Subject: Hydraulic humanoid robot on a stand, two a year

Our laboratory studies how people learn skilled movements such as juggling. We need an adult-sized hydraulic humanoid robot, held up by a stand, to try our theories on. It will not walk, but its legs must move freely, clear of the floor in every position.

It needs 30 driven axes: seven in each arm, three in each leg, three each in trunk and neck, and two in each eye. Standing height should lie between 1.6 and 2.1 m. Each hand takes bolted-on tools, starting with juggling rods, and carries 2 kg at least 500 mm from the shoulder. The arms should swing 130 degrees fore and aft, the forearms twist 140, and shoulders and elbows reach 250 degrees a second. We need the position of every axis, and the load on all but the eyes.

Each eye carries two of our camera heads, 17 mm in diameter and 53 mm long. Our power unit gives 50 l/min of oil at 4.5 MPa, and our control rack supplies 10, 12 and 24 V. One stop button must take the pressure off every joint. The robot works indoors, and we may drill the concrete floor for M16 anchors.

Our hoist lifts 100 kg, so the robot without its stand must stay below that. A technician should be able to change a valve without remaking a hose. People work close by, so please cover the limbs and chest, and let us spot a leak through the large covers.

We expect to order two a year and hope to pay about 250,000 euros for each. A precision machine shop will build them. It has no budget for casting patterns or injection moulds, and its tumbler takes nothing longer than 300 mm.

# The design

**What the arms and the trunk have to hold**

I start with an adult's proportions. The hip axis lies 965 mm above the floor and the shoulders at 965 + 215 + 50 + 245 = 1,475 mm. Thigh and shin are 473 and 390 mm long, upper arm and forearm 272 and 240 mm.

For the loads I estimate 3.8 kg for an upper arm, 2.5 kg for a forearm and 0.7 kg for a hand. Held straight out with 2 kg in the palm, the arm puts about 30 N m on the shoulder and 11 N m on the elbow. With the trunk leaning 45 degrees and both loaded arms stretched forward, the waist sees about 145 N m. A straight leg raised forward needs about 55 N m at the hip.

**Holding it without getting in its way**

An overhead gantry would leave the floor free. But with the upper arm raised and the forearm upright, a 420 mm hand rod reaches about 2.26 m. The beam would have to lie higher still, with hangers down past the swinging arms. So a column stands behind the robot, and two sloping tubes reach forward to the back of the pelvis.

The column's centre is 785 mm behind the hips. A free-standing base would have to run well forward of the column, toward the feet. Since we may drill the floor, I use a short plate with four M16 anchors.

The tubes turn on a trunnion, and a stay above them takes the moment. With 84 kg hanging 803 mm from the trunnion and the stay passing 97 mm from it, the pull is 824 N × 803 / 97 = 6.8 kN. Trunk, arms and legs stretched forward add 145 + 2 × 55 N m and bring it to about 9.5 kN, plus a little for the tubes. The M16 rod ends are rated at 23.2 kN. Tipping about the column's front, the same load pulls (824 × 0.705 + 255) / 0.185 = 4.5 kN on the two rear anchors; their type has to be chosen for that and your concrete. The stay has left- and right-hand threads of 2 mm pitch, so one turn changes it by 4 mm and moves the hips 4 × 803 / 97 = 33 mm.

The posts are 50 × 160 × 4 hollow section. The stand is sawn and laser-cut mild steel, welded and painted, which needs no tooling.

**Thirty axes on 4.5 MPa**

A cylinder on a crank is the simplest drive where an axis turns 120 degrees or less. Twenty-five axes use cylinders. The upper-arm turns, forearm turns and neck turn lie along their limbs. The forearm covers 160 degrees, and 80 degrees from its best position a crank keeps only 17% of its lever. Those five axes get vane actuators. The upper-arm vane gives 4.5 × 45 × (47² − 22²) / 8,000 = 44 N m, the small one 9.4 N m.

The shoulder swing covers 150 degrees and sits beside the spine, where a vane would widen the chest. A 32 mm cylinder with a 10 mm rod pulls 3.27 kN. On a plain 30 mm crank its lever would fall to 30 × cos 75° = 8 mm at the ends, or 25 N m, which does not hold the arm. For quick moves I want 65 N m at every angle, about twice the static load. A plain crank for that would be 90 mm long and need about 175 mm of stroke. I use a four-bar instead. Its 72 mm stroke gives a mean lever of 27.5 mm, and I estimate 23.5 mm at the least: 77 N m at stall. I count on 85% of stall while an axis moves slowly, so 65 N m.

The other joints, at the positions that load them:
- Shoulder lift, arm level: 3.27 kN × 21.6 mm = 71 N m, against 30.
- Elbow straight: 1.98 kN × 13.4 mm = 27 N m, against 11.
- Trunk at 45 degrees: 4.75 kN × 54 mm = 256 N m, against 145.
- Hip at 80 degrees: 3.62 kN × 35 mm = 126 N m, against 55.

The most stressed rod is the shoulder's. Its thread undercut is 4.6 mm across, so 3,266 N / 16.6 mm² = 197 MPa. Tempered 42CrMo4 bears that as a steady load; fatigue at the undercut and thread, with the tightening preload, has still to be worked out.

Pivots run in pairs of ball bearings. At the knee each takes half of 3.62 kN, against 2.8 kN at rest. The two waist bends take 2.8 kN a side from the cylinder alone, so they get taper rollers rated at 27 kN.

**Cylinders without outside pipes**

A pipe to the rod end of each cylinder would snag on covers and leads. I put a honed steel liner inside an aluminium barrel and let the rod-side oil flow through the 1 mm gap between them. Both ports then open under the servo valve, which sits on the barrel. Barrels and glands are turned 7075; rods are ground and chromed; pistons are brass.

The price aim keeps the variety down. There are two valve sizes for all 30 axes, and one 32 mm bore serves waist turn, hip, knee and both shoulder axes.

**Links, covers and the 300 mm tumbler**

At two robots a year most links are milled from solid. Pelvis, spine and legs are aluminium, because the hoist limits the mass. The slim arm frames, the shoulders and the waist post and cross are steel. Most short links are tumbled. The thigh is 512 mm long and the spine and shoulder beam exceed 300 mm, so a chamfer mill breaks their edges. It does the same on pelvis and manifolds, whose oil ways must stay free of grit.

The large covers are 2 mm clear PETG, vacuum-formed, those of the limbs in halves. Forming needs only simple blocks, and asks for drafted sides and open shapes. Printed nylon would hide leaks, so only the small pelvis and hand covers are made that way.

**Oil, signals and the stop**

All oil passes a 3/2 cartridge valve on the column. Without current it blocks the pump and opens the robot to the return, so one 24 V circuit cuts the supply to everything. From there oil goes to galleries in the pelvis, a manifold behind the neck, and one on each thigh and upper arm.

At 400 degrees a second the elbow takes 6.1 l/min, which is 14 m/s in a 3 mm hose. A shoulder swing at 300 takes 7.8 l/min. Both swings and both elbows together use 28 of the 50 l/min.

Hose ends are plug-in nipples, and one keeper with one screw holds each pair. Screwed fittings would twist the hose and need spanner room at 30 valves.

Every axis has a potentiometer. Strain gauges sit on 21 rod eyes and on the five vane shafts. Five junction boards gather these leads into harnesses to the column. Cameras and gyro have a harness of their own.

**Building and servicing**

The stand goes up first. The pelvis bolts to it with six M10 screws, then waist, spine and shoulder beam follow. Each leg is built on the bench and hung with three M8 screws; each arm comes in its shoulder housing and hangs on four M6 screws. Hose ends are plugged in as each valve and limb manifold is fitted. The head, the hoses at the neck manifold, the supply hoses at the column and the chest cover come last. To change a valve, the technician takes off any cover over it, then its two screws and the keeper's.

**Check against the brief**

- 30 axes, divided as asked: met.
- Height 1.6 to 2.1 m: met, about 1.82 m at the top of the head, with leads arching a little higher.
- 2 kg at 500 mm: met on static torque. The tool holes lie 562 and 592 mm from the shoulder. The load must sit at the palm, not at the end of a rod.
- Bolted-on tools: met, two M4 holes in each palm hold the 16 mm rod.
- Swing 130 and forearm 140 degrees: met, 150 and 160.
- 250 degrees a second: to be tested; valve flow at this low pressure is the doubt. The elbow then takes 6.1 × 250 / 400 = 3.8 l/min. If its valve's 8 l/min are rated at 21 MPa, it passes 8 × √(4.5 / 21) = 3.7 even unloaded, and the elbow needs the larger valve. The maker's flow curve must settle this first.
- Below 100 kg: met by estimate, 80 kg; the stand adds about 105 kg.
- Position and load signals: met, 30 and 26.
- Cameras: met, two 17 mm bores in each eye.
- Oil and voltages: met, but 50 l/min does not drive all axes at full speed at once.
- Stop button: met for the oil supply, missed at the joints. A servo valve at its middle shuts the oil in, so a loaded cylinder keeps its pressure until it leaks away. Each drive needs a vent to the return, opened by the same circuit; how fast the pressure then leaves is to be tested. The button itself sits in the control rack. There are no brakes, so the limbs sink when the pressure goes. The robot needs a fence beyond the reach of its rods, with a gate that stays locked until the oil is off and the limbs have sunk, and that keeps the oil off while it is open; this takes floor space. Its line on your floor and the lock's circuit have to be worked out with your laboratory; until then your need for people to work close by is missed.
- Valve change: met, the hose ends unplug.
- Covers: missed in part. The large ones are clear, but the lower shins, several joints and the back of the chest stay open, so people must keep their hands away while it runs. The lower shins and the back of the chest must get clear formed covers too. Their shapes have to be worked out round the ankle's swing and the hoses behind the shoulders; the joints stay open behind the fence.
- Feet clear of the floor everywhere: missed. A hanging foot clears it by 10 mm. With the leg straight and the toe 20 degrees down, the toe would need 152 mm under the ankle and has 102; with the toe 35 degrees up, the heel would need 119. A knee bent 15 degrees under an upright thigh makes it worse: the toe, 150 mm ahead of the ankle, reaches 473 + √(542² + 150²) = 1,035 mm below the hips. Raising the hips with the stay helps, but tips the pelvis, so a taller column must carry the robot 100 mm higher. Posts, support tubes, stay and hoses have to be laid out together for it. That puts the head at about 1.92 m.
- Legs free to move: missed in one corner. With the thigh 20 degrees back, the knee bent 85 and the toe 20 down, the toe would run about 20 mm into the column, so the controller must bar that pose until longer support tubes set the column 50 mm further back. That adds 824 × 50 / 97 = 425 N to the stay's pull.
- 250,000 euros: not costed; quotes for parts and machining have to be gathered. Two valve sizes, the shared bore, formed covers and the welded stand serve it.

One more weak spot is the wrist. I wanted 8 N m there, but its bend falls to 4.7 N m at one end, and its side bend pulls 7.1 N m at best. The 2 kg load needs about 2. For 8, the wrist cylinders must grow to the 16 mm bore: 777 N × 11.1 mm = 8.6 N m at the weak end.

The shoulder has one too. Its lift axis lies 217 mm from the robot's middle and the chest cover reaches out to 190, so the 110 mm disc on the shoulder meets the top of the cover when the arm is lifted sideways about 38 degrees. The controller must stop the lift at 30 until a smaller disc or narrower cover is drawn; the arm still comes level by swinging forward. The controller must also keep the two hand rods from striking each other.

The model that follows does not yet show the fence, the vents, the larger wrist cylinders, the smaller shoulder disc or narrower chest cover, the extra covers or the column's new height and place. We cannot release the robot to you before all of these are settled.

design.py (build123d, millimetres) builds the pieces and their assembly, and ends with product, the parts list, where each made piece names the folder of its shop programs. Its other words: bodies: what moves as one, the first standing still; joins: how the copies of a body hold; joints: a tree, each at 0 in the pose drawn; stops: copies that meet at the end of a range; loops: pins that close a linkage; cables: drawn only; order: each copy with the way it comes from, and how far; show: about six seconds of the product at work; stands: false if it is held, hung or bolted down; mounted: what a wall, door or bench holds; yearly: how many are made in a year; spec: the ratings, loads, sizes and flows of such a product; drives: what moves each axis; tools: tool points with their payload. Part 1 of 6:

FILE: design.py
"""DB, a hydraulic humanoid with 30 axes, on its stand. x is the robot's left, y its back, z up."""
import functools
import math
from contextlib import contextmanager
from typing import NamedTuple

from build123d import *


YEARLY = 2
OIL = 4.5  # working pressure, MPa
X, Y, Z = Vector(1, 0, 0), Vector(0, 1, 0), Vector(0, 0, 1)
SIDES = (("left", 1), ("right", -1))

# ---------------------------------------------------------------- skeleton
HIP_X, HIP_Z = 113, 965
THIGH, SHIN, ANKLE_HIGH = 473, 390, 92
WAIST_HIGH, WAIST_CROSS = 215, 50  # hip axis to side bend, side bend to forward bend
CHEST = Vector(0, -32, 245)  # middle of the shoulder line, from the forward bend
SHOULDER_X, UPPER_ARM, FOREARM, WRIST_CROSS = 217, 272, 240, 22
NOD = Vector(0, -48, 120)  # from the middle of the shoulder line
NECK_CROSS, NECK = 32, 111
EYE, EYE_DROP = Vector(38, -72, 27.5), 48  # pan pivot in the head, and the tilt axis under it

AXES = {
    "trunk turn": ((-40, 40), 150, 100, -2),
    "trunk side bend": ((-25, 25), 150, 200, 0),
    "trunk bend": ((-15, 45), 150, 250, 9),
    "neck nod": ((-35, 35), 250, 18, 22),
    "neck tilt": ((-25, 25), 250, 18, -8),
    "neck turn": ((-60, 60), 300, 8, 0),
    "eye pan": ((-40, 40), 500, 1.5, (0, 0)),
    "eye tilt": ((-30, 30), 500, 1.5, (0, 0)),
    "shoulder swing": ((-40, 110), 300, 65, (-1, 11)),
    "shoulder lift": ((0, 90), 300, 65, (2, 0)),
    "arm turn": ((-55, 55), 400, 35, (26, 17)),
    "elbow": ((0, 120), 400, 35, (96, 90)),
    "forearm turn": ((-80, 80), 500, 8, (0, 0)),
    "wrist bend": ((-50, 50), 500, 8, (2, -22)),
    "wrist side bend": ((-30, 30), 500, 8, (4, -11)),
    "hip": ((-20, 80), 250, 125, (9, 26)),
    "knee": ((0, 100), 300, 65, (41, 28)),
    "ankle": ((-20, 35), 300, 18, (15, 9)),
}

# ---------------------------------------------------------------- fits and threads
PLAY, RUN, PRESS = 0.02, 0.06, 0.02  # off the shaft: a pin that is clamped, a piston or rod; on the shaft: a press fit
LEAD_IN, REAM_SPARE = 0.3, 1  # a blind hole is drilled so much deeper than it is reamed
DOWEL_SLOT = 2  # a slot for a dowel is so much longer than wide
MILL_POINT, JIG_POINT = 140, 118  # the drills' point angles
PITCH = {2: 0.4, 3: 0.5, 4: 0.7, 5: 0.8, 6: 1, 8: 1.25, 10: 1.5, 12: 1.75, 16: 2}
CLEAR = {2: 2.4, 3: 3.4, 4: 4.5, 5: 5.5, 6: 6.6, 8: 9, 10: 11, 12: 13.5, 16: 17.5}
CAP_HEAD = {2: 3.8, 3: 5.5, 4: 7, 5: 8.5, 6: 10, 8: 13, 10: 16, 12: 18, 16: 24}  # ISO 4762
BUTTON_HEAD = {3: (5.7, 1.65), 4: (7.6, 2.2), 5: (9.5, 2.75), 6: (10.5, 3.3)}  # ISO 7380
SOCKET = {2: 1.5, 3: 2.5, 4: 3, 5: 4, 6: 5, 8: 6, 10: 8, 12: 10, 16: 14}
SQUEEZE, GROOVE = 0.8, 1.4  # depth and width of an O-ring's groove, in cords
SEAL_LEAD, SEAL_SLOPE = 0.5, math.tan(math.radians(20))  # the lead-in that an O-ring passes: its width, and the slope of a long one


class Sensor(NamedTuple):
    """A hollow-shaft potentiometer that one screw through its tab keeps from turning; a flat in its bore gives the zero."""
    name: str
    bore: float
    flat: float
    d: float
    lift: float
    thick: float
    reach: float
    screw: tuple
    grams: float

    @property
    def tab(self):
        return self.lift + 1.5


POT, SMALL_POT = Sensor("Sensor 22", 8, 3.5, 22, 4, 5, 21, (3, 10), 9), Sensor("Sensor 12", 3, 1.2, 12, 3.5, 3, 11, (2, 8), 2)
LONG_POT, RING_POT = POT._replace(name="Sensor 22 long-tab", reach=25), Sensor("Sensor 50", 30, 15, 50, 0.5, 5, 30, (3, 10), 30)
WRIST_POT = SMALL_POT._replace(name="Sensor 12 long-tab", reach=12)
ROTOR_GRIP = 0.08  # a rotor without a flat is so much tighter than its shaft


class Pivot(NamedTuple):
    """A pin that clamps a tongue between the inner rings of two bearings, which are pressed into a fork from outside. key: the set screw that keys it to the tongue.

    Ball bearings have a flange. cup: the width of a taper roller bearing's outer ring, which sits on a shoulder instead."""
    name: str
    bearing: str
    d: float
    od: float
    wide: float
    lip: float
    tongue: float
    boss: float
    pitch: float
    nut: tuple
    key: tuple
    sensor: Sensor
    stub: float
    cup: float = 0

    @property
    def half(self):
        return self.tongue / 2

    @property
    def inner(self):
        return self.half + PROUD + (0 if self.cup else self.lip)

    @property
    def outer(self):
        return self.half + PROUD + self.wide

    @property
    def face(self):
        """Where the pin's head and the nut bear."""
        return self.outer + self.lip + PROUD

    @property
    def flat(self):
        return self.d / 2 - (1 if self.d > 6 else 0.5)


PROUD = 0.5  # a bearing's inner ring stands out so far past its flange
HIP_PIVOT = Pivot("Hip", "F20", 20, 32, 10, 1.5, 40, 23, 1, (32, 6), (6, 10), POT, 19)
WAIST_PIVOT = HIP_PIVOT._replace(name="Waist", bearing="32004", od=42, wide=15, boss=26, sensor=LONG_POT, stub=10, cup=12)  # ISO 355, back to back, 27 kN at rest
WAIST_SHOULDER, WAIST_SPACER = 36, (20.2, 26, WAIST_PIVOT.face - WAIST_PIVOT.wide - WAIST_PIVOT.half)  # a spacer under each cone is ground to leave 0 to 0.03 of end play
KNEE_PIVOT = Pivot("Knee", "F15", 15, 32, 9, 1, 35, 20, 1, (25, 5), (6, 8), POT, 18)  # size 6002, 2.8 kN at rest
LIFT_PIVOT = KNEE_PIVOT._replace(name="Shoulder", tongue=44, stub=10)
ELBOW_PIVOT = Pivot("Elbow", "F12", 12, 28, 8, 1, 22, 17.5, 1, (22, 4), (4, 6), POT, 19)  # size 6001, 2.36 kN at rest
NECK_PIVOT = ANKLE_PIVOT = Pivot("Neck and ankle", "F10", 10, 22, 7, 1, 22, 14, 0.75, (18, 4), (4, 6), POT, 10)  # size 6900, 1.3 kN at rest
WRIST_PIVOT = Pivot("Wrist", "F6", 6, 17, 6, 1, 16, 11, 1, (10, 7), (3, 3), WRIST_POT, 7)  # size 606, 0.85 kN at rest
TILT_PIVOT = Pivot("Eye tilt", "F4", 4, 9, 4, 1, 22, 7, 0.7, (7, 5), (3, 4), SMALL_POT, 7)
PAN_PIVOT = TILT_PIVOT._replace(name="Eye pan", tongue=8)


class Hose(NamedTuple):
    """A pressure hose with a plug-in nipple at each end, crimped on at the bench. The nipple's spigot has an O-ring, and swivels in a reamed socket so deep.

    A keeper, so thick, lies in the necks of a pair and holds both with one screw."""
    bore: float
    d: float
    way: float
    spigot: float
    deep: float
    neck: float
    keeper: float
    screw: tuple

    @property
    def floor(self):
        """From the port's face to the end of the hose in its ferrule."""
        return self.keeper + 1.2


# Bores that keep the oil under 15 m/s at each axis's top speed; the nipples are the hose maker's own
DN3, DN5, DN8 = Hose(3, 5, 2.5, 5, 5, 3.6, 2, (3, 8)), Hose(5, 8, 4.5, 8, 7, 6, 3, (3, 8)), Hose(8, 12, 7.5, 12, 9, 9.5, 4, (4, 10))
DN10, DN12 = Hose(10, 15, 10, 16, 12, 12.5, 4, (5, 12)), Hose(12, 19, 12, 18, 13, 15, 5, (6, 16))
FERRULE, KEEPER_PLAY = 0.7, 0.2  # a crimped ferrule's wall; a keeper's slots are so much wider than the necks, and the necks longer than it is thick
GAUGE_THREAD, PLUG_THREAD, BLEED_THREAD = (13.2, 1.337, 12), (8, 1, 7), (8, 1, 4)  # G1/4 after ISO 1179-1 and M8x1 after ISO 9974-1: diameter, pitch, length


class Ports(NamedTuple):
    """Two sockets under one keeper, in a face that looks along out; pressure comes first. Each is drilled so deep; d: if that drilling is a gallery."""
    hose: Hose
    out: Vector
    mouths: tuple
    deep: tuple
    d: float = 0

    @property
    def middle(self):
        return (Vector(self.mouths[0]) + Vector(self.mouths[1])) / 2

    @property
    def pitch(self):
        return round(math.dist(*self.mouths), 1)


class Manifold(NamedTuple):
    """A block with two galleries along x. screws: (x, z), the neck's (x, y); ports: by what they feed."""
    name: str
    size: tuple
    screws: tuple
    ports: dict


class Valve(NamedTuple):
    """A line-fed two-stage servo valve: screws at x = +-screws, service ports with O-rings at y = +-ports, P and T sockets in its nose.

    face: the nose's width and height; sockets: the heights of both sockets and of their keeper's screw."""
    name: str
    wide: float
    back: float
    nose: float
    high: float
    top: float
    screws: float
    ports: float
    port: float
    ring: float
    screw: tuple
    hose: Hose
    flow: float
    grams: float
    face: tuple
    sockets: tuple
    keeper_screw: tuple

    @property
    def pitch(self):
        return self.face[0] / 2

    @property
    def rise(self):
        return self.sockets[1] - self.sockets[0]

    @property
    def tapped(self):
        return self.keeper_screw[1] - self.hose.keeper + 1


VALVE = Valve("Servo valve", 22, 9.5, 21, 14, 24, 6.5, 4.5, 4, 5, (3, 20), DN5, 20, 95, (22, 14), (5.5, 11), (3, 8))  # the two-port faces are the valve maker's own
SMALL_VALVE = Valve("Small servo valve", 13, 7, 13, 8.5, 14, 4, 3, 2.5, 3, (2, 12), DN3, 8, 22, (14, 10.5), (3.5, 8), (2, 6))
PORT_CORD = 1


class Eye(NamedTuple):
    """Both ends of a cylinder: a bushed eye on an ISO 7379 shoulder screw, and the link on the rod's thread."""
    pin: float
    screw: int
    thread: float
    head: tuple
    gap: float
    lug: float
    r: float
    long: float
    base: float
    rod_thread: int
    bush: tuple

    @property
    def gauge(self):
        """The strain gauge on each flank of the link: length, width, thickness."""
        return (3, 4, 0.6) if self.pin < 6 else (4.5, 6, 0.6)

    @property
    def gauge_at(self):
        """It lies just past the rod's tip, where the link bears the whole load."""
        return self.rod_thread + 1.5 - self.long + self.gauge[0] / 2


EYE_4, EYE_6 = Eye(4, 3, 5, (7, 3), 6, 3, 4, 14, 6, 3, (5.5, 4)), Eye(6, 5, 6, (10, 4.5), 10, 6, 6.5, 21, 9, 5, (8, 8))
EYE_8, EYE_10 = Eye(8, 6, 8, (13, 5.5), 12, 6, 8.5, 25, 12, 6, (10, 10)), Eye(10, 8, 10, (16, 7), 15, 10, 11, 34, 16, 10, (12, 12))
SWING_EYE = EYE_8._replace(lug=4)  # its head passes inside the shoulder housing
EYE_PLAY = 0.2  # on each side of an eye


class Bore(NamedTuple):
    """A twin-tube cylinder: the piston runs in a liner, and the oil for its rod side flows between liner and barrel."""
    name: str
    d: float
    rod: float
    liner: float
    tube: float
    cord: float
    piston: float
    gland: float
    flange: float
    eye: Eye
    valve: Valve

    @property
    def long(self):
        """The piston with its bosses."""
        return self.piston + 2 * STOP

    @property
    def liner_cord(self):
        return 1.5 if self.valve is VALVE else 1

    @property
    def land(self):
        """The liner's rear end, whose O-ring parts the two ports."""
        return 4 if self.valve is VALVE else 3

    @property
    def boss_flat(self):
        return self.rod / 2 + 0.5


BORE_8, BORE_12 = Bore("8", 8, 4, 11, 17, 1, 4, 9, 2, EYE_4, SMALL_VALVE), Bore("12", 12, 5, 15, 21, 1, 4, 9, 2, EYE_4, SMALL_VALVE)
BORE_16, BORE_25 = Bore("16", 16, 6, 19, 25, 1.5, 5, 9, 14, EYE_6, SMALL_VALVE), Bore("25", 25, 8, 28, 34, 1.5, 5, 9, 3, EYE_6, SMALL_VALVE)
BORE_32, BORE_40 = Bore("32", 32, 12, 37, 43, 2, 9, 12, 5, EYE_10, VALVE), Bore("40", 40, 16, 45, 52, 2, 9, 12, 5, EYE_10, VALVE)
BORE_32_SHORT, BORE_32_LONG = Bore("32 short", 32, 10, 37, 43, 2, 7, 10, 3, EYE_8, VALVE), BORE_32._replace(name="32 long", rod=16, tube=48, flange=16)
STOP, GLAND_PITCH, GLAND_CORD, GLAND_RELIEF = 2, 1, 1.5, 2.2  # the piston's bosses keep the ports open at each end
LINER_SEAT, GLAND_NOSE, JACKET = 2.5, 3, 0.5  # the liner starts so far from the floor; the barrel is bored so much wider, and the liner turned so much thinner
UNDER_LOAD = 0.85  # of the stall force: what seals and valve leave while an axis moves slowly


class Ram(NamedTuple):
    """A double-acting cylinder along z from its rear pin, which lies along x. floor: where the bore begins. bleed: a plug for letting air out lies so far from the mouth."""
    name: str
    bore: Bore
    stroke: float
    closed: float
    neck: float
    floor: float
    pad: str
    bleed: float = 0

    @property
    def mouth(self):
        return self.floor + self.stroke + self.bore.long + self.bore.gland

    @property
    def flat(self):
        return self.bore.tube / 2 + 0.5

    @property
    def pad_high(self):
        """The valve's face stands high enough for its screws to end short of the bore."""
        return self.bore.liner / 2 + (9 if self.bore.valve is VALVE else 6)

    @property
    def valve_at(self):
        return self.floor + 1.5 - self.bore.valve.port / 2 + self.bore.valve.ports

    @property
    def block(self):
        """The ends of the square valve block."""
        return max(self.neck, self.valve_at - self.bore.valve.back - 1), self.valve_at + self.bore.valve.back


EYE_RAM = Ram("Eye", BORE_8, 20, 73, 6.5, 11.5, "x")  # the pistons are the end stops
PALM_RAM = Ram("Palm", BORE_12, 17.5, 71.4, 6.5, 11.5, "y")
WRIST_RAM = Ram("Wrist", BORE_12, 31, 83.9, 6.5, 11.5, "x")
NECK_RAM = Ram("Neck", BORE_16, 29, 98.7, 9, 14, "x")
ANKLE_RAM = Ram("Ankle", BORE_16, 64, 217, 9, 42, "x")
ELBOW_RAM = Ram("Elbow", BORE_25, 52, 118.5, 9, 14, "x")
LIFT_RAM = Ram("Lift", BORE_32_SHORT, 43, 125.7, 14, 20, "y")
SWING_RAM = Ram("Swing", BORE_32_SHORT, 72, 149.3, 12, 18, "y")
TURN_RAM = Ram("Turn", BORE_32, 52, 146.3, 15, 21, "x")
HIP_RAM = Ram("Hip", BORE_32, 76.5, 308, 15, 21, "x")
TRUNK_RAM = Ram("Trunk", BORE_40, 44.5, 148.8, 15, 21, "x")
BEND_RAM = Ram("Bend", BORE_40, 62.5, 149.8, 15, 21, "x")
KNEE_RAM = Ram("Knee", BORE_32_LONG, 81.5, 428, 52, 222, "x", 28)


class Vane(NamedTuple):
    """A single-vane rotary actuator along z from its mounting face; the dam and the valve lie toward +y. clip: groove's diameter and width, ring's thickness and height.

    The rotor runs in two angular-contact bearings, back to back. A ground shim under the circlip centres the wing between the plates, and the nut on the tail preloads the pair.
    gap: round the hub, in the plates and at the dam."""
    name: str
    od: float
    chamber: float
    hub: float
    gap: float
    wide: float
    plate: float
    bearing: tuple
    clip: tuple
    bolts: float
    screw: tuple
    dam: float
    root: float
    dowel: float
    socket: float
    valve: Valve
    valve_at: float
    sensor: Sensor

    @property
    def long(self):
        return 2 * (self.plate + VANE_SPIGOT) + self.wide

    @property
    def flat(self):
        """The wing's seat is as wide as the wing."""
        return math.floor(5 * math.sqrt(self.hub ** 2 - self.dam ** 2)) / 10

    @property
    def shim(self):
        return self.bearing[1] + 0.2, self.bearing[1] + round(0.3 * (self.bearing[2] - self.bearing[1])), VANE_SHIM

    @property
    def seal_at(self):
        """From a plate's outer face to the groove of its shaft seal."""
        return self.plate + VANE_SPIGOT - VANE_LAND - VANE_CORD * GROOVE

    @property
    def root_wide(self):
        return self.dam - 1

    @property
    def seat(self):
        return self.chamber + 1

    @property
    def holes(self):
        return [(i * self.bolts, j * self.bolts) for i in (1, -1) for j in (1, -1)]

    @property
    def pins(self):
        """The dowels that locate liner and plate on the link."""
        return [(s * (self.od / 2 + self.seat / 2) / 2, 0) for s in (1, -1)]


VANE_SPIGOT, VANE_CORD, VANE_SEAL, SENSOR_SLOT = 4, 1.5, 2, 11
VANE_COLLAR, VANE_TAIL, TORQUE_GAUGE, VANE_PIN = 7, 3.5, (3, 6), (3, 5)  # bare shaft at both ends; where the gauges lie on it; a locating dowel, and its depth on each side
VANE_LAND, VANE_SHIM, VANE_NUT = 1.7, 1, (7, 3, 1)  # between chamber and shaft seal; the nut is so much wider than the shaft, so high, and has this pitch
VANE_RELIEF = 0.06  # a plate seats on its flange alone: its spigot stays so far off the liner's shoulder and the dam, a gap that still seals
ARM_VANE = Vane("Arm vane", 62, 47, 22, 0.05, 45, 13.5, ("7004", 20, 42, 12), (19, 1.3, 1.2, 2.6), 19.3, (4, 90), 8, 3.5, 6, 18, VALVE, 31, LONG_POT)
SMALL_VANE = Vane("Small vane", 50, 38, 18, 0.04, 15, 8.5, ("7903", 17, 30, 7), (16.2, 1.1, 1, 2.3), 15.8, (3, 50), 5, 2.5, 4, 16, SMALL_VALVE, 20, POT)

# Pins of the cylinders, each in its link: (y, z) unless it says otherwise
HIP_CRANK, HIP_ANCHOR = (43, -25), (62, -345)
KNEE_CRANK, KNEE_ANCHOR = (-42, 33), (-60, -12)
ANKLE_CRANK, ANKLE_ANCHOR = (70, -3), (52, -152)
TURN_CRANK, TURN_ANCHOR, TURN_HIGH = (-40, 0), (-40, 172), 52  # (x, y)
SIDE_CRANK, SIDE_ANCHOR = (52, 0), (50, 44)  # (x, z)
BEND_CRANK, BEND_ANCHOR = (60, 16), (55, 181)
# The swing's cylinder works a four-bar, whose lever stays between 23 and 31 over all 150 degrees
SWING_ARM, SWING_ANCHOR, SWING_X = 30, (-47, 30), 23.5  # the crank points forward when the arm hangs
ROCKER, ROCKER_PIVOT = 58, (20, -21)  # from the middle of the shoulder line
COUPLER_CRANK, COUPLER_ROD = (21, -21), (-20, 0)  # from the rocker's pin
LIFT_CRANK, LIFT_ANCHOR = (15, 26), (-147, -20)  # (x, z) of the left arm
ELBOW_CRANK, ELBOW_ANCHOR = (-10, -28), (-31, -131)
WRIST_CRANK, WRIST_ANCHOR = (20, 0), (22, 99)  # (x, z) from the wrist
PALM_CRANK, PALM_ANCHOR = (-17, 0), (-20, -80)
NOD_CRANK, NOD_ANCHOR = (-25, 0), (-28, -113)  # from the nod axis
TILT_CRANK, TILT_ANCHOR = (33, -8), (33, 106)  # (x, z) from the tilt axis
PAN_CRANK, PAN_ANCHOR = (15, -1), (26, 81)  # (x, y) from the left pan axis
LOOK_CRANK, LOOK_ANCHOR, LOOK_X = (19, 0), (19, -83), 21  # from the eye's tilt axis

# ---------------------------------------------------------------- links
WAIST_Z = (-96, 0)  # ends of the waist sleeve
SLEEVE_D, SLEEVE_FOOT, WAIST_TOP_BEARING, WAIST_LOW_BEARING, WAIST_SUNK = 52, 60, ("6007", 35, 62, 14), ("6004", 20, 42, 12), 8
POST_Z, POST_HALF, WAIST_END, WAIST_DOWEL = 33, 30.5, (30, 48), (8, 70)  # the shaft's end in the post; the cross dowel and its height
PELVIS_Z, PELVIS_BACK, PELVIS_FLANGE = (-45, 28), 205, 15
HIP_BOLTS, HIP_BOLT_SEAT, HIP_DOWELS = [(42, 13), (78, 14), (78, -4)], 24, [(44, -4), (62, 18)]
MOUNT_BOLTS = [(x, z) for x in (-66, 0, 66) for z in (48, -62)]
COVER_SCREWS = [(0, 55), (0, 85)]
GALLERY_X, GALLERY_Z = (12, 40), 13  # pressure and return in the pelvis
PELVIS_INLET = {"inlet": Ports(DN10, Y, tuple((x, PELVIS_BACK, GALLERY_Z) for x in GALLERY_X), (98, 98))}
PELVIS_PORTS = {
    **{side + " leg": Ports(DN8, -Z, tuple((x, y, PELVIS_Z[0]) for x in GALLERY_X), (GALLERY_Z - PELVIS_Z[0],) * 2) for side, y in (("left", 146), ("right", 169))},
    **{axis: Ports(DN5, Z, tuple((x, y, PELVIS_Z[1]) for x in GALLERY_X), (PELVIS_Z[1] - GALLERY_Z,) * 2) for axis, y in (("trunk side bend", 112), ("trunk bend", 134), ("trunk turn", 156))},
}
SPINE_BACK, SPINE_TOP = 25, 50  # top: above the shoulder line
SPINE_FORK = (15, 38)  # above the bend's axis: so far the fork is open to the front, and so far to the back
BEAM = (160, 12, 32)  # half length, thickness, half height
BEAM_BOLTS, BEAM_DOWELS = [(x, z) for x in (-18, 18) for z in (-18, 18)], [(0, -24), (0, 24)]
HOUSING_BOLTS, HOUSING_DOWELS = [(x, z) for x in (80, 116) for z in (-20, 20)], [(66, 0), (130, 0)]
NECK_BOLTS, NECK_DOWELS = [(-10, 40), (10, 40)], [(0, 31), (0, 51)]
CRANK_X, INNER_WALL, OUTER_WALL, DRUM_X = SWING_X + EYE_8.gap / 2, (40, 51), (146, 158), 57
SWING_INNER, SWING_OUTER, DRUM_FLOOR = ("6906", 30, 47, 9), ("6816", 80, 100, 10), 64
TENON, TENON_SCREW = (18, 13, 2.2), (8, 25)  # the crank's square drive in the drum: across, long, corners
CHEST_POST, CHEST_POST_Y, CHEST_POST_SCREWS = (20, 10, 6), -46, (-5, 5)  # the bar that carries the chest shell's lower stay: width, thickness, and from a hole to its end
WRIST_BODY, PALM_CHEEK = 11.5, 20.5  # half the width of forearm and palm beyond their forks; the length of the palm's cheeks
ARM_FLANGE, ELBOW_FLANGE = 36, 76  # the vane actuators' faces, under the shoulder and the elbow
SHIN_TUBE, SHIN_TUBE_Y, COLLAR_Z, FORK_TOP = (25, 19), 18, (-140, -107), -308
TUBE_BORE, TUBE_SCREW = SHIN_TUBE[0] + 0.2, 50  # the tube is bonded in, and a fitted shoulder screw of this length passes through each end
COLLAR_D, COLLAR_SCREWS, COLLAR_DOWELS = 92, [(x, y) for x in (-28, 28) for y in (-15, 15)], [(-32, 0), (32, 0)]
FOOT_Z, SOLE, TOE_Y, TOE_BAND, TOE_SCREWS = (-80, -44), 12, -122, 8, [(-18, -64), (18, -64)]
INSTEP, FOOT_SCREWS, FOOT_DOWELS = -38, [(0, 12), (0, 50)], [(0, -4), (0, 31)]
TOOL_FACE, TOOL_HOLES, HAND_ROD, HAND_SCREW = 18, (-28, -58), (16, 420), (8, -26)
ROD_START, ROD_CAP, CAP_GRIP, HAND_BOSS, NOSE, CAMERA_BACK = -8, 20, 0.25, 20, 46, 28
COLLAR_FACE, ARM_FACE, TUBE_SOCKET, TUBE_SCREW_Y = 36, 18, 40, -15  # faces: where the shells' standoffs sit
FOOT_ROUND, TOE_ROUND, TOE_SEAT = 6, 10, -180
INSTEP_SCREW, INSTEP_HOLE, HEEL_HOLE = (30, -102), (8, -66), (38, 40, -58)
HIP_ARM, ELBOW_ARM = Vector(0, 0.94, 0.34).normalized(), Vector(0, 0.5, 0.87).normalized()  # where the sensors' tabs point
LIFT_KEY = 14  # the lift pin's set screw lies so far beside the middle
PLUGS, PLUG_ROW, PLUG_PITCH = 4, 14, 17.5  # axis plugs in each of a board's two rows
BOARD, BOARD_HOLES, BOARD_LIFT = (84, 56, 1.6), [(u, v) for u in (-34, 34) for v in (-23, 23)], 15  # junction boards
PELVIS_TAIL, PELVIS_BOARD, BEAM_BOARDS = 58, (147, -8), (-98, 0, 98)
CAMERA, CAMERA_PITCH, CAMERA_LEAD = (17, 53), 24, 14  # the narrow camera stands further forward
HEAD_PLATE = (19, 36)
GYRO_AT, GYRO = (0, -28, 24), (30, 24, 18)


def bank(hose, out, size, ways, xs, d=0):
    """A manifold's pair of ports at x = xs, to its galleries at ways (y, z), from the face that looks along out."""
    wide, deep, high = size
    inner = [Vector(x, y, z) for x, (y, z) in zip(xs if isinstance(xs, tuple) else (xs, xs), ways)]
    depths = [(Vector(out.X * wide / 2, deep * (out.Y > 0), high * (out.Z > 0)) - p).dot(out) for p in inner]
    return Ports(hose, out, tuple(tuple(p + out * depth) for p, depth in zip(inner, depths)), tuple(depths), d)


NECK_BLOCK, LEG_BLOCK, ARM_BLOCK = ((160, 52, 38), ((15, 11), (31, 27))), ((54, 36, 37), ((10, 15), (26, 15))), ((40, 28, 26), ((6, 11), (22, 11)))
HEAD_AXES = ("right eye tilt", "right eye pan", "neck nod", "neck turn", "neck tilt", "left eye pan", "left eye tilt")
NECK_MANIFOLD = Manifold("Neck manifold", NECK_BLOCK[0], ((-56, 6), (56, 6)), {
    "inlet": bank(DN10, Y, *NECK_BLOCK, (-11.5, 11.5), 8),
    **{axis: bank(DN3, Z, *NECK_BLOCK, 10 * k - 30, 3) for k, axis in enumerate(HEAD_AXES)},
    **{f"{side} shoulder {axis}": bank(DN5, Y, *NECK_BLOCK, s * x) for side, s in SIDES for axis, x in (("swing", 33), ("lift", 49))},
    **{f"{side} arm turn": bank(DN5, Y, *NECK_BLOCK, s * 65) for side, s in SIDES},
    **{f"{side} arm": bank(DN5, s * X, *NECK_BLOCK, 0, 6.5) for side, s in SIDES}})
LEG_MANIFOLD = Manifold("Leg manifold", LEG_BLOCK[0], ((0, 6), (0, 23)), {
    "inlet": bank(DN8, Z, *LEG_BLOCK, (-11.5, 11.5)), "hip": bank(DN5, X, *LEG_BLOCK, -14, 6.5), "knee": bank(DN5, -Z, *LEG_BLOCK, -10), "ankle": bank(DN3, -Z, *LEG_BLOCK, 10, 3)})
ARM_MANIFOLD = Manifold("Arm manifold", ARM_BLOCK[0], ((-14, 20), (14, 20)), {
    "inlet": bank(DN5, Z, *ARM_BLOCK, 0), "elbow": bank(DN3, X, *ARM_BLOCK, -15, 4),
    **{axis: bank(DN3, -Z, *ARM_BLOCK, x, 3) for axis, x in (("wrist side bend", -13), ("wrist bend", -3), ("forearm turn", 7))}})
LEG_MANIFOLD_AT, ARM_MANIFOLD_AT = (10, -222), (26, -240)  # (y, z) in their links
DISCS = {"Hip disc": (140, 32), "Knee and shoulder disc": (110, 30), "Elbow disc": (85, 26)}  # diameter, thickness

# ---------------------------------------------------------------- shells
WALL, FLANK, SEAM, DRAFT = 2, 11, 0.5, 0.027  # formed wall, straight side at the seam, half the gap there, slope of that side
SPOT_FACE, GLUE_LINE = (6.5, 0.6), 0.05  # across and deep, under the heads of the seam screws
SEAM_PLATE, SEAM_STUD, SEAM_HOLES = (20, 32, 3), 2.5, [(u, v) for u in (-6, 6) for v in (-12, 12)]
# Rows: z, half width, front, back
THIGH_ROWS = [(-40, 50, -86, 80), (-78, 62, -92, 93), (-116, 70, -96, 101), (-200, 70, -96, 104), (-305, 70, -90, 99), (-370, 59, -86, 86), (-455, 46, -80, 56)]
SHIN_ROWS = [(-50, 55, -42, 70), (-62, 56, -47, 74), (-80, 56, -52, 78), (-105, 56, -54, 82), (-150, 56, -49, 84), (-176, 53, -41, 83), (-200, 49, -33, 80), (-242, 42, -21, 74), (-272, 37, -13, 69)]
ARM_ROWS = [(-85, 48, -51, 56), (-125, 48, -53, 58), (-168, 48, -53, 56), (-200, 44, -50, 50)]
FOREARM_ROWS = [(-38, 39, -36, 50), (-58, 42, -38, 54), (-85, 42, -38, 54), (-128, 42, -38, 54), (-190, 40, -38, 46), (-245, 35, -38, 41)]
THIGH_SEAM, SHIN_SEAM, ARM_SEAM = 10, 26, 16
THIGH_STAYS, SHIN_STAY, ARM_STAY, FOREARM_STAY = (-150, -282), -118, -143, (6, -69)
SHIN_SCREW, SHIN_LEAN, SPACER_D = Vector(0, -27.1, -220), 16, 14  # the screw low on the front of the shin, square to the shell, and its spacer
SHIN_IN = Y.rotate(Axis.X, SHIN_LEAN)
SHIN_SPARE, CROWN_PLATE = -222, (16, 40, 1.5, 22)  # a seam plate that only joins the halves; width, length, thickness and screw pitch
BELLY_Y, BELLY_STAYS = -132.5, (108, 168)
BELLY_ROWS = [(45, 88, 72), (90, 101, 75), (125, 107, 75), (184, 108, 75), (204, 100, 67)]  # z, half width, depth
CHEST_Y, CHEST_RIM, CHEST_TOP, CHEST_STAYS = -108, 22, 60, (-10, -185)
# Rows: z, half width, depth, swell of the breast, x and depth of the crease under it
CHEST_ROWS = [(-228, 117, 130, 1, 60, 6), (-200, 124, 130, 2, 64, 6), (-165, 138, 130, 4, 75, 6), (-135, 151, 130, 6, 98, 6), (-105, 164, 130, 7, 140, 5), (-70, 174, 130, 8, 158, 0),
              (-30, 179, 130, 7, 160, 0), (5, 184, 130, 5, 162, 0), (30, 189, 125, 3, 164, 0), (46, 190, 112, 1, 164, 0), (57, 186, 92, 0, 162, 0), (66, 178, 62, 0, 156, 0)]
CREASE = 18  # its width
BADGE, BADGE_AT, BADGE_TURN = (122, 48, 2), (97, -115, -29), 10
STRIP, STRIP_AT, STRIP_SCREWS = (138, 20, 6), (116, -28), [32 * k - 48 for k in range(4)]
# Rows: z, half width, front, back
COVER_ROWS = [(-186, 9, 32, 62), (-180, 17, 16, 76), (-165, 26, -4, 92), (-130, 35, -38, 116), (-90, 37, -60, 130), (-45, 37, -68, 135)]
COVER_WINDOW = [(-42, PELVIS_Z[0]), (-37, -90, 6), (-50, -100, 15)]  # its edge (y, z); cut from the side, the rim keeps the whole wall
HAND_ROWS = [(-103, 5, -17, -5), (-100, 10, -24, 2), (-92, 15, -31, 9), (-76, 18, -35, 15), (-45, 19, -36, 17), (-15, 18, -35, 17)]

# ---------------------------------------------------------------- stand
COLUMN_Y, COLUMN_WIDE, COLUMN_DEEP, COLUMN_HIGH, POST, POST_WALL = 705, 278, 160, 1360, 50, 4
POST_R = 6
FLOOR_PLATE, FRONT_PLATE, FRONT_TOP, PANEL = 10, 8, 970, 3
FRONT_Y = COLUMN_Y + POST_R
ANCHORS, FLOOR_TAIL = [(-28, 640), (28, 640), (-70, 890), (70, 890)], (95, 915)  # the rear anchors stand free behind the column
DUCT, DUCT_TOP, DUCT_SCREWS = (108, 115, 2, 30), 895, [(x, z) for x in (-68, 68) for z in (55, 465, 875)]  # width, depth, sheet, flange
SLOPE, TRUNNION, TRUNNION_BAR, TUBE, TUBE_X = 21, (803, 1143), 70, (60, 4), 42
MOUNT = (156, 15, -100, 72)  # width, thickness, bottom and top from the hip axis
STAY_D, STAY_PINS, LUG = 28, ((PELVIS_BACK + 50, 1022), (777, 1237)), 10
STAY_END, STAY_SLEEVE = 40, (34, 41, 95)  # from a pin to the bar; the sleeve's diameter, and its ends from the upper pin
# The stay's rod ends, ISO 12240-4 series K
ROD_END_D = 16  # bore in the ball (H7)
ROD_END_TH = 16  # thread
ROD_END_PITCH = 2  # thread pitch
ROD_END_B = 21  # ball width
ROD_END_C = 15  # eye width
ROD_END_HEAD = 42  # eye diameter
ROD_END_BALL = 28.58  # ball diameter
ROD_END_H = 66  # ball's centre to the end of the stud
ROD_END_TL = 40  # thread length
STAY_SCREW, TRUNNION_SCREW = (16, 40, 12, 18, 24, 10), (20, 100, 16, 22, 30, 14)  # ISO 7379: shoulder, thread and head, each with its length
TRUNNION_BUSH, TRUNNION_SUNK = 30, 41  # welded through each post; the bar is reamed 2 deeper than the shoulder reaches, so that the head clamps
POST_VENT, HEAD_VENT = (738, 1333, 9), (56, 730)  # the welded column breathes here; a screw shuts the upper hole
TIES, TIE, HARNESS = ((1, 180), (1, 420), (-1, 60)), (4.8, 1.2), 8  # side and place along the support tubes; width and thickness; what they hold under the tube
BRACKET, SLOT_BOLT, TIE_BOLT, TIE_D = 8, (935, 1195), (1005, 1310), 25
BOX, BOX_LIP = (255, 783, 1212), 30  # depth, bottom, top; the sides are welded to the lips of its back
BOX_SIDE_HOLES = [(20, 1040), (140, 1040)]  # under the side bracket; they hold the panel down while its edges are broken
SUPPLY, GAUGE = (-70, 88, 585, 900, 975), 63  # block from x to x, front, bottom, top
CAVITY, CAVITY_Y, CAVITY_THREAD = ((20.5, 24), (19, 42), (17, 50)), 645, (22, 1.5, 13)  # three-way cartridge cavity after ISO 7789: diameters and depths
OUTLET_Z, DUMP_Z, RETURN_X, GAUGE_Y = SUPPLY[4] - 36.5, SUPPLY[4] - 19.5, -36, SUPPLY[2] + 20
SUPPLY_BOLTS = [(-56, 941), (60, 915)]
SUPPLY_INLET = {"inlet": Ports(DN12, -Z, ((0, CAVITY_Y, SUPPLY[3]), (RETURN_X, CAVITY_Y, SUPPLY[3])), (SUPPLY[4] - CAVITY[-1][1] - SUPPLY[3], DUMP_Z - SUPPLY[3] + 3))}
SUPPLY_PITCH = 28
SUPPLY_PORTS = {  # here each pair is of one kind: the pelvis's, then the chest's
    "pressure": Ports(DN10, -Y, ((0, SUPPLY[2], OUTLET_Z), (SUPPLY_PITCH, SUPPLY[2], OUTLET_Z)), (CAVITY_Y - SUPPLY[2] - 4, GAUGE_Y - SUPPLY[2] + 2)),
    "return": Ports(DN10, -Y, ((RETURN_X, SUPPLY[2], DUMP_Z - SUPPLY_PITCH), (RETURN_X, SUPPLY[2], DUMP_Z)), (CAVITY_Y - SUPPLY[2],) * 2),
}
PUMP_HOLES, BOX_SOCKETS, SOCKET_Z, SOCKET_HOLE = (40, 90), (-96, -48, 0, 48, 96), 860, 30.5  # the power unit's hoses come in at +-x and z
STICK, STICK_AT, STICK_LEAN = (21, 496), (255, 102), (-17, 5)  # where it crosses the right hand rod: along the rod, and from its own middle


# ================================================================ features
SKETCH = {"x": Plane.YZ, "y": Plane.XZ, "z": Plane.XY}
WAY = {"x": X, "y": Y, "z": Z}
ADD, CUT, KEEP = Mode.ADD, Mode.SUBTRACT, Mode.INTERSECT
NOTES = {"holes": [], "threads": []}


class Hub(NamedTuple):
    """A circle that an outline runs round."""
    u: float
    v: float
    r: float


class Hollow(NamedTuple):
    """A hole as the drawing calls it out. kind: drill, flat, ream, seat, land, lead-in or tap; blind ones end in the drill's point."""
    kind: str
    at: Vector
    way: Vector
    d: float
    depth: float
    blind: bool
    pitch: float = 0
    lead: float = LEAD_IN
    left_hand: bool = False


def piece(make):
    """Builds a piece once, and keeps its hole table, turned profile and threads with it."""
    @functools.cache
    def built(*sizes):
        NOTES.update(holes=[], threads=[], profile=None)
        part = make(*sizes)
        part.notes = dict(NOTES)
        return part
    return functools.wraps(make)(built)


def mirrored(part):
    """The other hand of a piece, with its hole table."""
    flip = lambda v: Vector(-v.X, v.Y, v.Z)
    with BuildPart() as other:
        mirror(part, about=Plane.YZ)
    NOTES.update(part.notes, holes=[h._replace(at=flip(h.at), way=flip(h.way)) for h in part.notes["holes"]])
    return other.part


def spot(at, way=Z, side=None):
    """A place whose z points along way, and whose x along side."""
    return Plane(at, x_dir=side, z_dir=way).location


def outline(points):
    """A face through corners (u, v), rounded corners (u, v, r) and Hubs, joined by tangent lines."""
    if sum(a[0] * b[1] - b[0] * a[1] for a, b in zip(points, points[1:] + points[:1])) < 0:
        points = points[::-1]
    centres, radii = [Vector(*p[:2]) for p in points], [p.r if isinstance(p, Hub) else 0 for p in points]
    lines = []
    for i in range(len(points)):
        j = (i + 1) % len(points)
        run = centres[j] - centres[i]
        out = run.normalized().rotate(Axis.Z, -math.degrees(math.acos((radii[i] - radii[j]) / run.length)))
        lines.append([centres[i] + out * radii[i], centres[j] + out * radii[j], Z.cross(out)])
    edges = []
    for i, p in enumerate(points):
        before, after = lines[i - 1], lines[i]
        bend = math.atan2(before[2].cross(after[2]).Z, before[2].dot(after[2]))
        if len(p) > 2 and not isinstance(p, Hub):
            back = p[2] * abs(math.tan(bend / 2))
            before[1], after[0] = centres[i] - before[2] * back, centres[i] + after[2] * back
        if (before[1] - after[0]).length > 1e-6:
            edges.append(Edge.make_tangent_arc(before[1], before[2], after[0]))
    edges += [Edge.make_line(a, b) for a, b, _ in lines if (a - b).length > 1e-6]
    return Face(Wire(edges))


def oblong(u0, u1, v0, v1, r=0):
    return [(u, v, r) if r else (u, v) for u, v in ((u0, v0), (u1, v0), (u1, v1), (u0, v1))]


def both_sides(points):
    """An outline from its half at u > 0."""
    return points + [Hub(-p.u, p.v, p.r) if isinstance(p, Hub) else (-p[0], *p[1:]) for p in points[::-1] if p[0]]


def prism(axis, start, end, points, mode=ADD):
    """Extrudes an outline, or one Hub, along an axis; it is drawn in (y, z), (x, z) or (x, y)."""
    face = Face(Wire.make_circle(points.r)).moved(Pos(points.u, points.v)) if isinstance(points, Hub) else outline(points)
    extrude(Pos(WAY[axis] * min(start, end)) * (SKETCH[axis] * face), amount=abs(end - start), dir=WAY[axis], mode=mode)


def block(x0, x1, y0, y1, z0, z1, mode=ADD):
    prism("z", z0, z1, oblong(x0, x1, y0, y1), mode)


def turned(points, mode=ADD):
    """Revolves a profile (r, z) about z."""
    NOTES["profile"] = points
    revolve(Plane.XZ * outline(points), Axis.Z, mode=mode)


def thread(d, pitch, start, end, male=True):
    """A thread on the z axis; it is cut from start toward end."""
    return {"male": male, "d": d, "pitch": pitch, "from": [0, 0, start], "to": [0, 0, end]}


def call_out(turned_thread):
    NOTES["threads"].append(turned_thread)


def sink(hole, steps, point=MILL_POINT):
    """Cuts a hole from its steps (r, depth)."""
    NOTES["holes"].append(hole)
    r, deep = steps[-1]
    points = [(0, 0), *steps, (0, deep + hole.blind * r / math.tan(math.radians(point / 2)))]
    add(Solid.revolve(Plane.XZ * outline(points), 360, Axis.Z).moved(spot(hole.at, hole.way)), mode=CUT)


def drill(at, way, d, depth, blind=False):
    sink(Hollow("drill", Vector(at), way, d, depth, blind), [(d / 2, 0), (d / 2, depth)])


def counterbore(at, way, d, depth):
    sink(Hollow("flat", Vector(at), way, d, depth, False), [(d / 2, 0), (d / 2, depth)])


def ream(at, way, d, depth, blind=False, lead=LEAD_IN):
    """An H7 hole with its lead-in; a blind one has a flat floor."""
    sink(Hollow("seat" if blind else "ream", Vector(at), way, d, depth, False, lead=lead), [(d / 2 + lead, 0), (d / 2, lead), (d / 2, depth)])


def tap(at, way, d, depth, blind=True, pitch=None, left_hand=False):
    pitch = pitch or PITCH[d]
    core = [((d - pitch) / 2, depth), ((d - pitch) / 2, depth + 2 * pitch)] if blind else []
    sink(Hollow("tap", Vector(at), way, d, depth, blind, pitch, left_hand=left_hand), [(d / 2, 0), (d / 2, depth), *core])


def blind_ream(at, way, d, depth, kind="ream", lead=LEAD_IN, point=MILL_POINT):
    """An H7 hole that ends in the point of its drill; a land has no lead-in."""
    mouth = [(d / 2 + lead, 0), (d / 2, lead)] if kind == "ream" else [(d / 2, 0)]
    sink(Hollow(kind, Vector(at), way, d, depth, True, lead=lead), [*mouth, (d / 2, depth + 0.5), (d / 2 - 0.1, depth + 0.5), (d / 2 - 0.1, depth + REAM_SPARE)], point)


def hole_and_slot(points, way, d, depth, blind=True):
    """For a pair of dowels: the first goes into an H7 hole, the second into a slot that points at it."""
    first, second = map(Vector, points)
    (blind_ream if blind else ream)(first, way, d, depth)
    with BuildSketch(Plane(second, x_dir=first - second, z_dir=way), mode=Mode.PRIVATE) as slot:
        SlotOverall(d + DOWEL_SLOT, d)
    extrude(slot.sketch, amount=depth + 0.5 * blind, mode=CUT)


def tapped_port(size, at, way, deep, d):
    """A port for a screwed fitting, and the drilling behind it."""
    major, pitch, long = size
    tapped = round(long + 1.5 * pitch, 1)
    tap(at, way, major, tapped, pitch=pitch)
    drill(Vector(at) + way * tapped, way, d, deep - tapped, blind=True)


def oil_ports(table):
    """The sockets for hose nipples, the drillings behind them, and the holes for their keepers' screws."""
    for ports in table.values():
        hose, way, (d, long) = ports.hose, -ports.out, ports.hose.screw
        for at, deep in zip(ports.mouths, ports.deep):
            blind_ream(at, way, hose.spigot, hose.deep, lead=SEAL_LEAD)
            drill(Vector(at) + way * hose.deep, way, ports.d or hose.way, deep - hose.deep, blind=True)
        tap(ports.middle, way, d, long - hose.keeper + 1.5 * PITCH[d])


def seats(pivot, at, way, arm):
    """Both bearing seats of a fork, bored in line, each with a lead-in outside; and the sensor's screw hole in the cheek on the side way."""
    at, cheek = Vector(at), pivot.outer - pivot.inner
    if pivot.cup:
        prism("x" if way.X else "y", -pivot.outer, pivot.outer, Hub(0, at.Z, WAIST_SHOULDER / 2), CUT)
        for s in (1, -1):
            ream(at + way * (s * pivot.outer), -way * s, pivot.od, pivot.outer - pivot.face + pivot.wide, blind=True)
    else:
        ream(at + way * pivot.outer, -way, pivot.od, 2 * pivot.outer)
        sink(Hollow("lead-in", at - way * pivot.outer, way, pivot.od, LEAD_IN, False), [(pivot.od / 2 + LEAD_IN, 0), (pivot.od / 2, LEAD_IN)])
    tap(at + way * pivot.outer + arm * pivot.sensor.reach, -way, pivot.sensor.screw[0], cheek, blind=False)


def pin_hole(pivot, at, way, key, face, aside=0):
    """The tongue's bore, and the hole for its set screw, from a face that lies so far along key."""
    ream(Vector(at) + way * pivot.half, -way, pivot.d, pivot.tongue)
    d, long = pivot.key
    at, start = Vector(at) + way * aside, face if face < pivot.flat + 3 * long else pivot.flat + long + 2
    if start < face:
        counterbore(at + key * face, -key, d + 1, face - start)
    tap(at + key * start, -key, d, start - pivot.flat + 0.5, blind=False)


def clevis(eye, at, way, half, far=None):
    """The shoulder screw's holes in a fork that is 2 x half wide, unless its far cheek ends elsewhere; the head lies on the side way."""
    at, seat = Vector(at), eye.gap / 2 + eye.lug
    if half > seat:
        counterbore(at + way * half, -way, eye.head[0] + 1, half - seat)
    ream(at + way * seat, -way, eye.pin, eye.lug)
    tap(at - way * (eye.gap / 2), -way, eye.screw, (far or half) - eye.gap / 2, blind=False)

def sunk_pin(eye, at, way, deep, blind=True):
    """The holes for a shoulder screw that stands in one cheek: its shoulder is sunk in the face at, which looks along way."""
    counterbore(at, -way, eye.pin, eye.lug)
    tap(Vector(at) - way * eye.lug, -way, eye.screw, deep - eye.lug, blind)


def vane_face(vane, at, way):
    """The face that carries a vane actuator: four tapped holes, two dowel holes, and a slot across it for the nut and the sensor."""
    half = (vane.bearing[1] + VANE_NUT[0] + 1) / 2
    block(-half, half, -vane.od, vane.od, at, at - way.Z * SENSOR_SLOT, CUT)
    for x, y in vane.holes:
        tap((x, y, at), -way, vane.screw[0], vane.screw[1] - vane.long + 1.5 * PITCH[vane.screw[0]])
    for x, y in vane.pins:
        blind_ream((x, y, at), -way, *VANE_PIN)


def vane_socket(vane, at, way, half):
    """The socket for a vane actuator's shaft, with a cross hole for its dowel."""
    ream((0, 0, at), way, vane.bearing[1], vane.socket + 1, blind=True)
    ream(Vector(half, 0, at) + way * (vane.socket / 2), -X, vane.dowel, 2 * half)


# ================================================================ cylinders inside
def barrel_thread(ram):
    return thread(ram.bore.liner + 2, GLAND_PITCH, ram.mouth - GLAND_RELIEF, ram.mouth - ram.bore.gland + 2.5, male=False)


def gland_thread(bore):
    return thread(bore.liner + 2, GLAND_PITCH, GLAND_NOSE, bore.gland - GLAND_RELIEF)


def piston_thread(bore):
    return thread(bore.eye.rod_thread, PITCH[bore.eye.rod_thread], bore.long, 0, male=False)


def rod_threads(ram):
    d, end, link = ram.bore.eye.rod_thread, ram.floor - ram.closed, -ram.bore.eye.long
    return [thread(d, PITCH[d], end + 0.5, end + ram.bore.long - 2 * PITCH[d]), thread(d, PITCH[d], link + d + 1.5, link + 2 * PITCH[d])]


def link_thread(eye):
    return thread(eye.rod_thread, PITCH[eye.rod_thread], -eye.long, eye.rod_thread + 1 + 1.5 * PITCH[eye.rod_thread] - eye.long, male=False)


@piece
def make_barrel(ram):
    bore, eye, valve = ram.bore, ram.bore.eye, ram.bore.valve
    r, seat, tube, mouth, (rear, front) = bore.d / 2 + 0.5, bore.liner / 2, bore.tube / 2, ram.mouth, ram.block
    stock, land = math.ceil(2 * math.hypot(ram.pad_high, valve.wide / 2)) / 2, ram.floor + LINER_SEAT + bore.land
    root, face = min(2.5 if bore.d < 20 else 3.5, ram.neck - eye.r - 0.4), WAY[ram.pad]
    slim = max(tube - 8, eye.r + 2.5)
    tail = [(tube, rear), (tube, ram.neck + 14), (slim, ram.neck), (slim, -eye.r)] if rear > ram.neck + 40 else [(tube, rear), (tube, -eye.r)] if rear > ram.neck else [(stock, -eye.r)]
    with BuildPart() as barrel:
        turned([(0, ram.floor), (r, ram.floor), (r, ram.floor + LINER_SEAT), (seat, ram.floor + LINER_SEAT), (seat, land - 0.3), (seat + JACKET, land + 0.7), (seat + JACKET, mouth - bore.gland + 2.5),
                (seat + 1, mouth - bore.gland + 2.5), (seat + 1, mouth - GLAND_RELIEF), (seat + GLAND_CORD, mouth - GLAND_RELIEF), (seat + GLAND_CORD, mouth - 1.4 * SEAL_LEAD), (seat + GLAND_CORD + SEAL_LEAD, mouth),
                (tube, mouth), (tube, front), (stock, front), *([(stock, rear)] if len(tail) > 1 else []), *tail, (0, -eye.r)])
        call_out(barrel_thread(ram))
        prism("x", -stock, stock, both_sides([Hub(0, 0, eye.r), (eye.r, ram.neck, root), (stock + 1, ram.neck), (stock + 1, mouth)]), KEEP)  # rear eye
        for s in (1, -1):
            block(s * (eye.gap / 2 - EYE_PLAY), s * stock, -stock, stock, -eye.r, ram.neck, CUT)
        prism("z", ram.neck, front, oblong(-stock, stock, ram.pad_high if ram.pad == "y" else ram.flat, stock + 1), CUT)
        prism("z", ram.neck, front, oblong(-stock, stock, -stock, -ram.flat), CUT)
        prism("z", ram.neck, front, oblong(ram.pad_high if ram.pad == "x" else ram.flat, stock + 1, -stock, stock), CUT)
        prism("z", ram.neck, front, oblong(-stock, -ram.flat, -stock, stock), CUT)
        ream((eye.gap / 2 - EYE_PLAY, 0, 0), -X, eye.bush[0], eye.gap - 2 * EYE_PLAY)
        pad, across = face * ram.pad_high + Z * ram.valve_at, Z.cross(face)
        for s in (1, -1):
            tap(pad + across * (s * valve.screws), -face, valve.screw[0], valve.screw[1] - valve.high + 1.5 * PITCH[valve.screw[0]])
        drill(pad - Z * valve.ports, -face, valve.port, ram.pad_high - r + valve.port, blind=True)  # port A, to the cap end
        drill(pad + Z * valve.ports, -face, valve.port, ram.pad_high - seat + 0.5)  # port B, to the jacket round the liner
        if ram.bleed:
            counterbore(face * tube + Z * (mouth - ram.bleed), -face, 13, 1)
            tap(face * (tube - 1) + Z * (mouth - ram.bleed), -face, BLEED_THREAD[0], BLEED_THREAD[2] + 0.5, blind=False, pitch=BLEED_THREAD[1])
    return barrel.part


@piece
def make_liner(ram):
    """z = 0 is its rear end, where the piston goes in through a cone that is wider than its ring. The holes at the front let the jacket's oil in, past the reach of the piston's seal."""
    bore, long = ram.bore, ram.stroke + ram.bore.long - LINER_SEAT + GLAND_NOSE - 0.1
    r, seat, groove = bore.d / 2, (bore.liner - RUN) / 2, bore.liner_cord * GROOVE / 2
    floor, waist, lead = bore.liner / 2 - bore.liner_cord * SQUEEZE, bore.liner / 2 - JACKET, 1.5 * bore.cord * (1 - SQUEEZE)
    with BuildPart() as liner:
        turned([(r + lead, 0), (seat - LEAD_IN, 0), (seat, LEAD_IN), (seat, bore.land / 2 - groove), (floor, bore.land / 2 - groove), (floor, bore.land / 2 + groove), (seat, bore.land / 2 + groove),
                (seat, bore.land), (waist, bore.land), (waist, long), (r + 0.2, long), (r, long - 0.5), (r, lead / SEAL_SLOPE)])
        count, d = (6, 2) if bore.valve is VALVE else (4, 1.5)
        for k in range(count):
            out = X.rotate(Axis.Z, 360 * k / count)
            drill(out * waist + Z * (long + 0.1 - GLAND_NOSE - STOP / 2), -out, d, waist - r + 0.3)
    return liner.part


@piece
def make_gland(bore):
    """Its nose centres the liner."""
    r, nose, rod, groove, top = bore.liner / 2, (bore.d - RUN) / 2, bore.rod / 2, bore.cord * GROOVE, bore.gland + bore.flange
    seal, rim, waist = bore.gland / 2 - groove / 2, bore.tube / 2 + 0.5, r + GLAND_CORD * (1 - SQUEEZE)
    with BuildPart() as gland:
        turned([(rod + LEAD_IN, 0), (nose - LEAD_IN, 0), (nose, LEAD_IN), (nose, GLAND_NOSE), (r + 0.4, GLAND_NOSE), (r + 1, GLAND_NOSE + 0.6), (r + 1, bore.gland - GLAND_RELIEF), (waist, bore.gland - GLAND_RELIEF),
                (waist, bore.gland), (rim, bore.gland), (rim, top - 0.5), (rim - 0.5, top), (rod, top), (rod, seal + groove), (rod + bore.cord * SQUEEZE, seal + groove), (rod + bore.cord * SQUEEZE, seal),
                (rod, seal), (rod, LEAD_IN)])
        call_out(gland_thread(bore))
        for s in (1, -1):
            drill((s * (rod + rim) / 2, 0, top), -Z, 1.5 if bore.d < 16 else 3, 1.5 if bore.d < 16 else 2, blind=True)  # for the pin spanner
    return gland.part


@piece
def make_piston(bore):
    """z = 0 is the boss that meets the barrel's floor."""
    r, boss, middle, groove, floor = (bore.d - RUN) / 2, bore.rod / 2 + 1, bore.long / 2, bore.cord * GROOVE / 2, bore.d / 2 - bore.cord * SQUEEZE
    half = [(bore.eye.rod_thread / 2, 0), (boss, 0), (boss, STOP), (r - LEAD_IN, STOP), (r, STOP + LEAD_IN), (r, middle - groove), (floor, middle - groove)]
    with BuildPart() as piston:
        turned(half + [(u, bore.long - v) for u, v in half[::-1]])
        call_out(piston_thread(bore))
        for s in (1, -1):
            block(s * bore.boss_flat, s * r, -r, r, 0, STOP, CUT)  # for the spanner
    return piston.part


@piece
def make_piston_rod(ram):
    """z = 0 is the pin of its load link."""
    bore, eye = ram.bore, ram.bore.eye
    r, m, pitch = (bore.rod - RUN) / 2, eye.rod_thread / 2, PITCH[eye.rod_thread]
    ends = []
    for turned_thread, s in zip(rod_threads(ram), (-1, 1)):
        tip, run_out = turned_thread["from"][2], turned_thread["to"][2]
        shoulder = run_out - s * 2 * pitch
        ends.append([(0, tip), (m - 0.6 * pitch, tip), (m, tip - s * 0.6 * pitch), (m, run_out), (m - 0.7 * pitch, run_out), (m - 0.7 * pitch, shoulder), (r - LEAD_IN, shoulder), (r, shoulder - s * LEAD_IN)])
        call_out(turned_thread)
    with BuildPart() as rod:
        turned(ends[0] + ends[1][::-1])
        for s in (1, -1):
            block(s * (bore.rod / 2 - (0.5 if bore.rod < 8 else 1)), s * bore.rod, -r, r, -eye.long - 1, -eye.long - (5 if bore.rod < 8 else 7.5), CUT)  # for the spanner; they never reach the seal
    return rod.part


@piece
def make_load_link(eye):
    """The rod's eye; half a strain-gauge bridge is bonded to each flank, so that bending cancels."""
    half = eye.gap / 2 - EYE_PLAY
    with BuildPart() as link:
        prism("x", -half, half, both_sides([Hub(0, 0, eye.r), (eye.base / 2, -eye.r * 1.3, 6), (eye.base / 2, -eye.long)]))
        ream((half, 0, 0), -X, eye.bush[0], 2 * half)
        tap((0, 0, -eye.long), Z, eye.rod_thread, eye.rod_thread + 1 + 1.5 * PITCH[eye.rod_thread])
    return link.part


# ================================================================ vane actuators inside
def vane_pin(vane):
    """The length of a locating dowel."""
    return 2 * math.ceil(VANE_PIN[1] + vane.plate / 2)
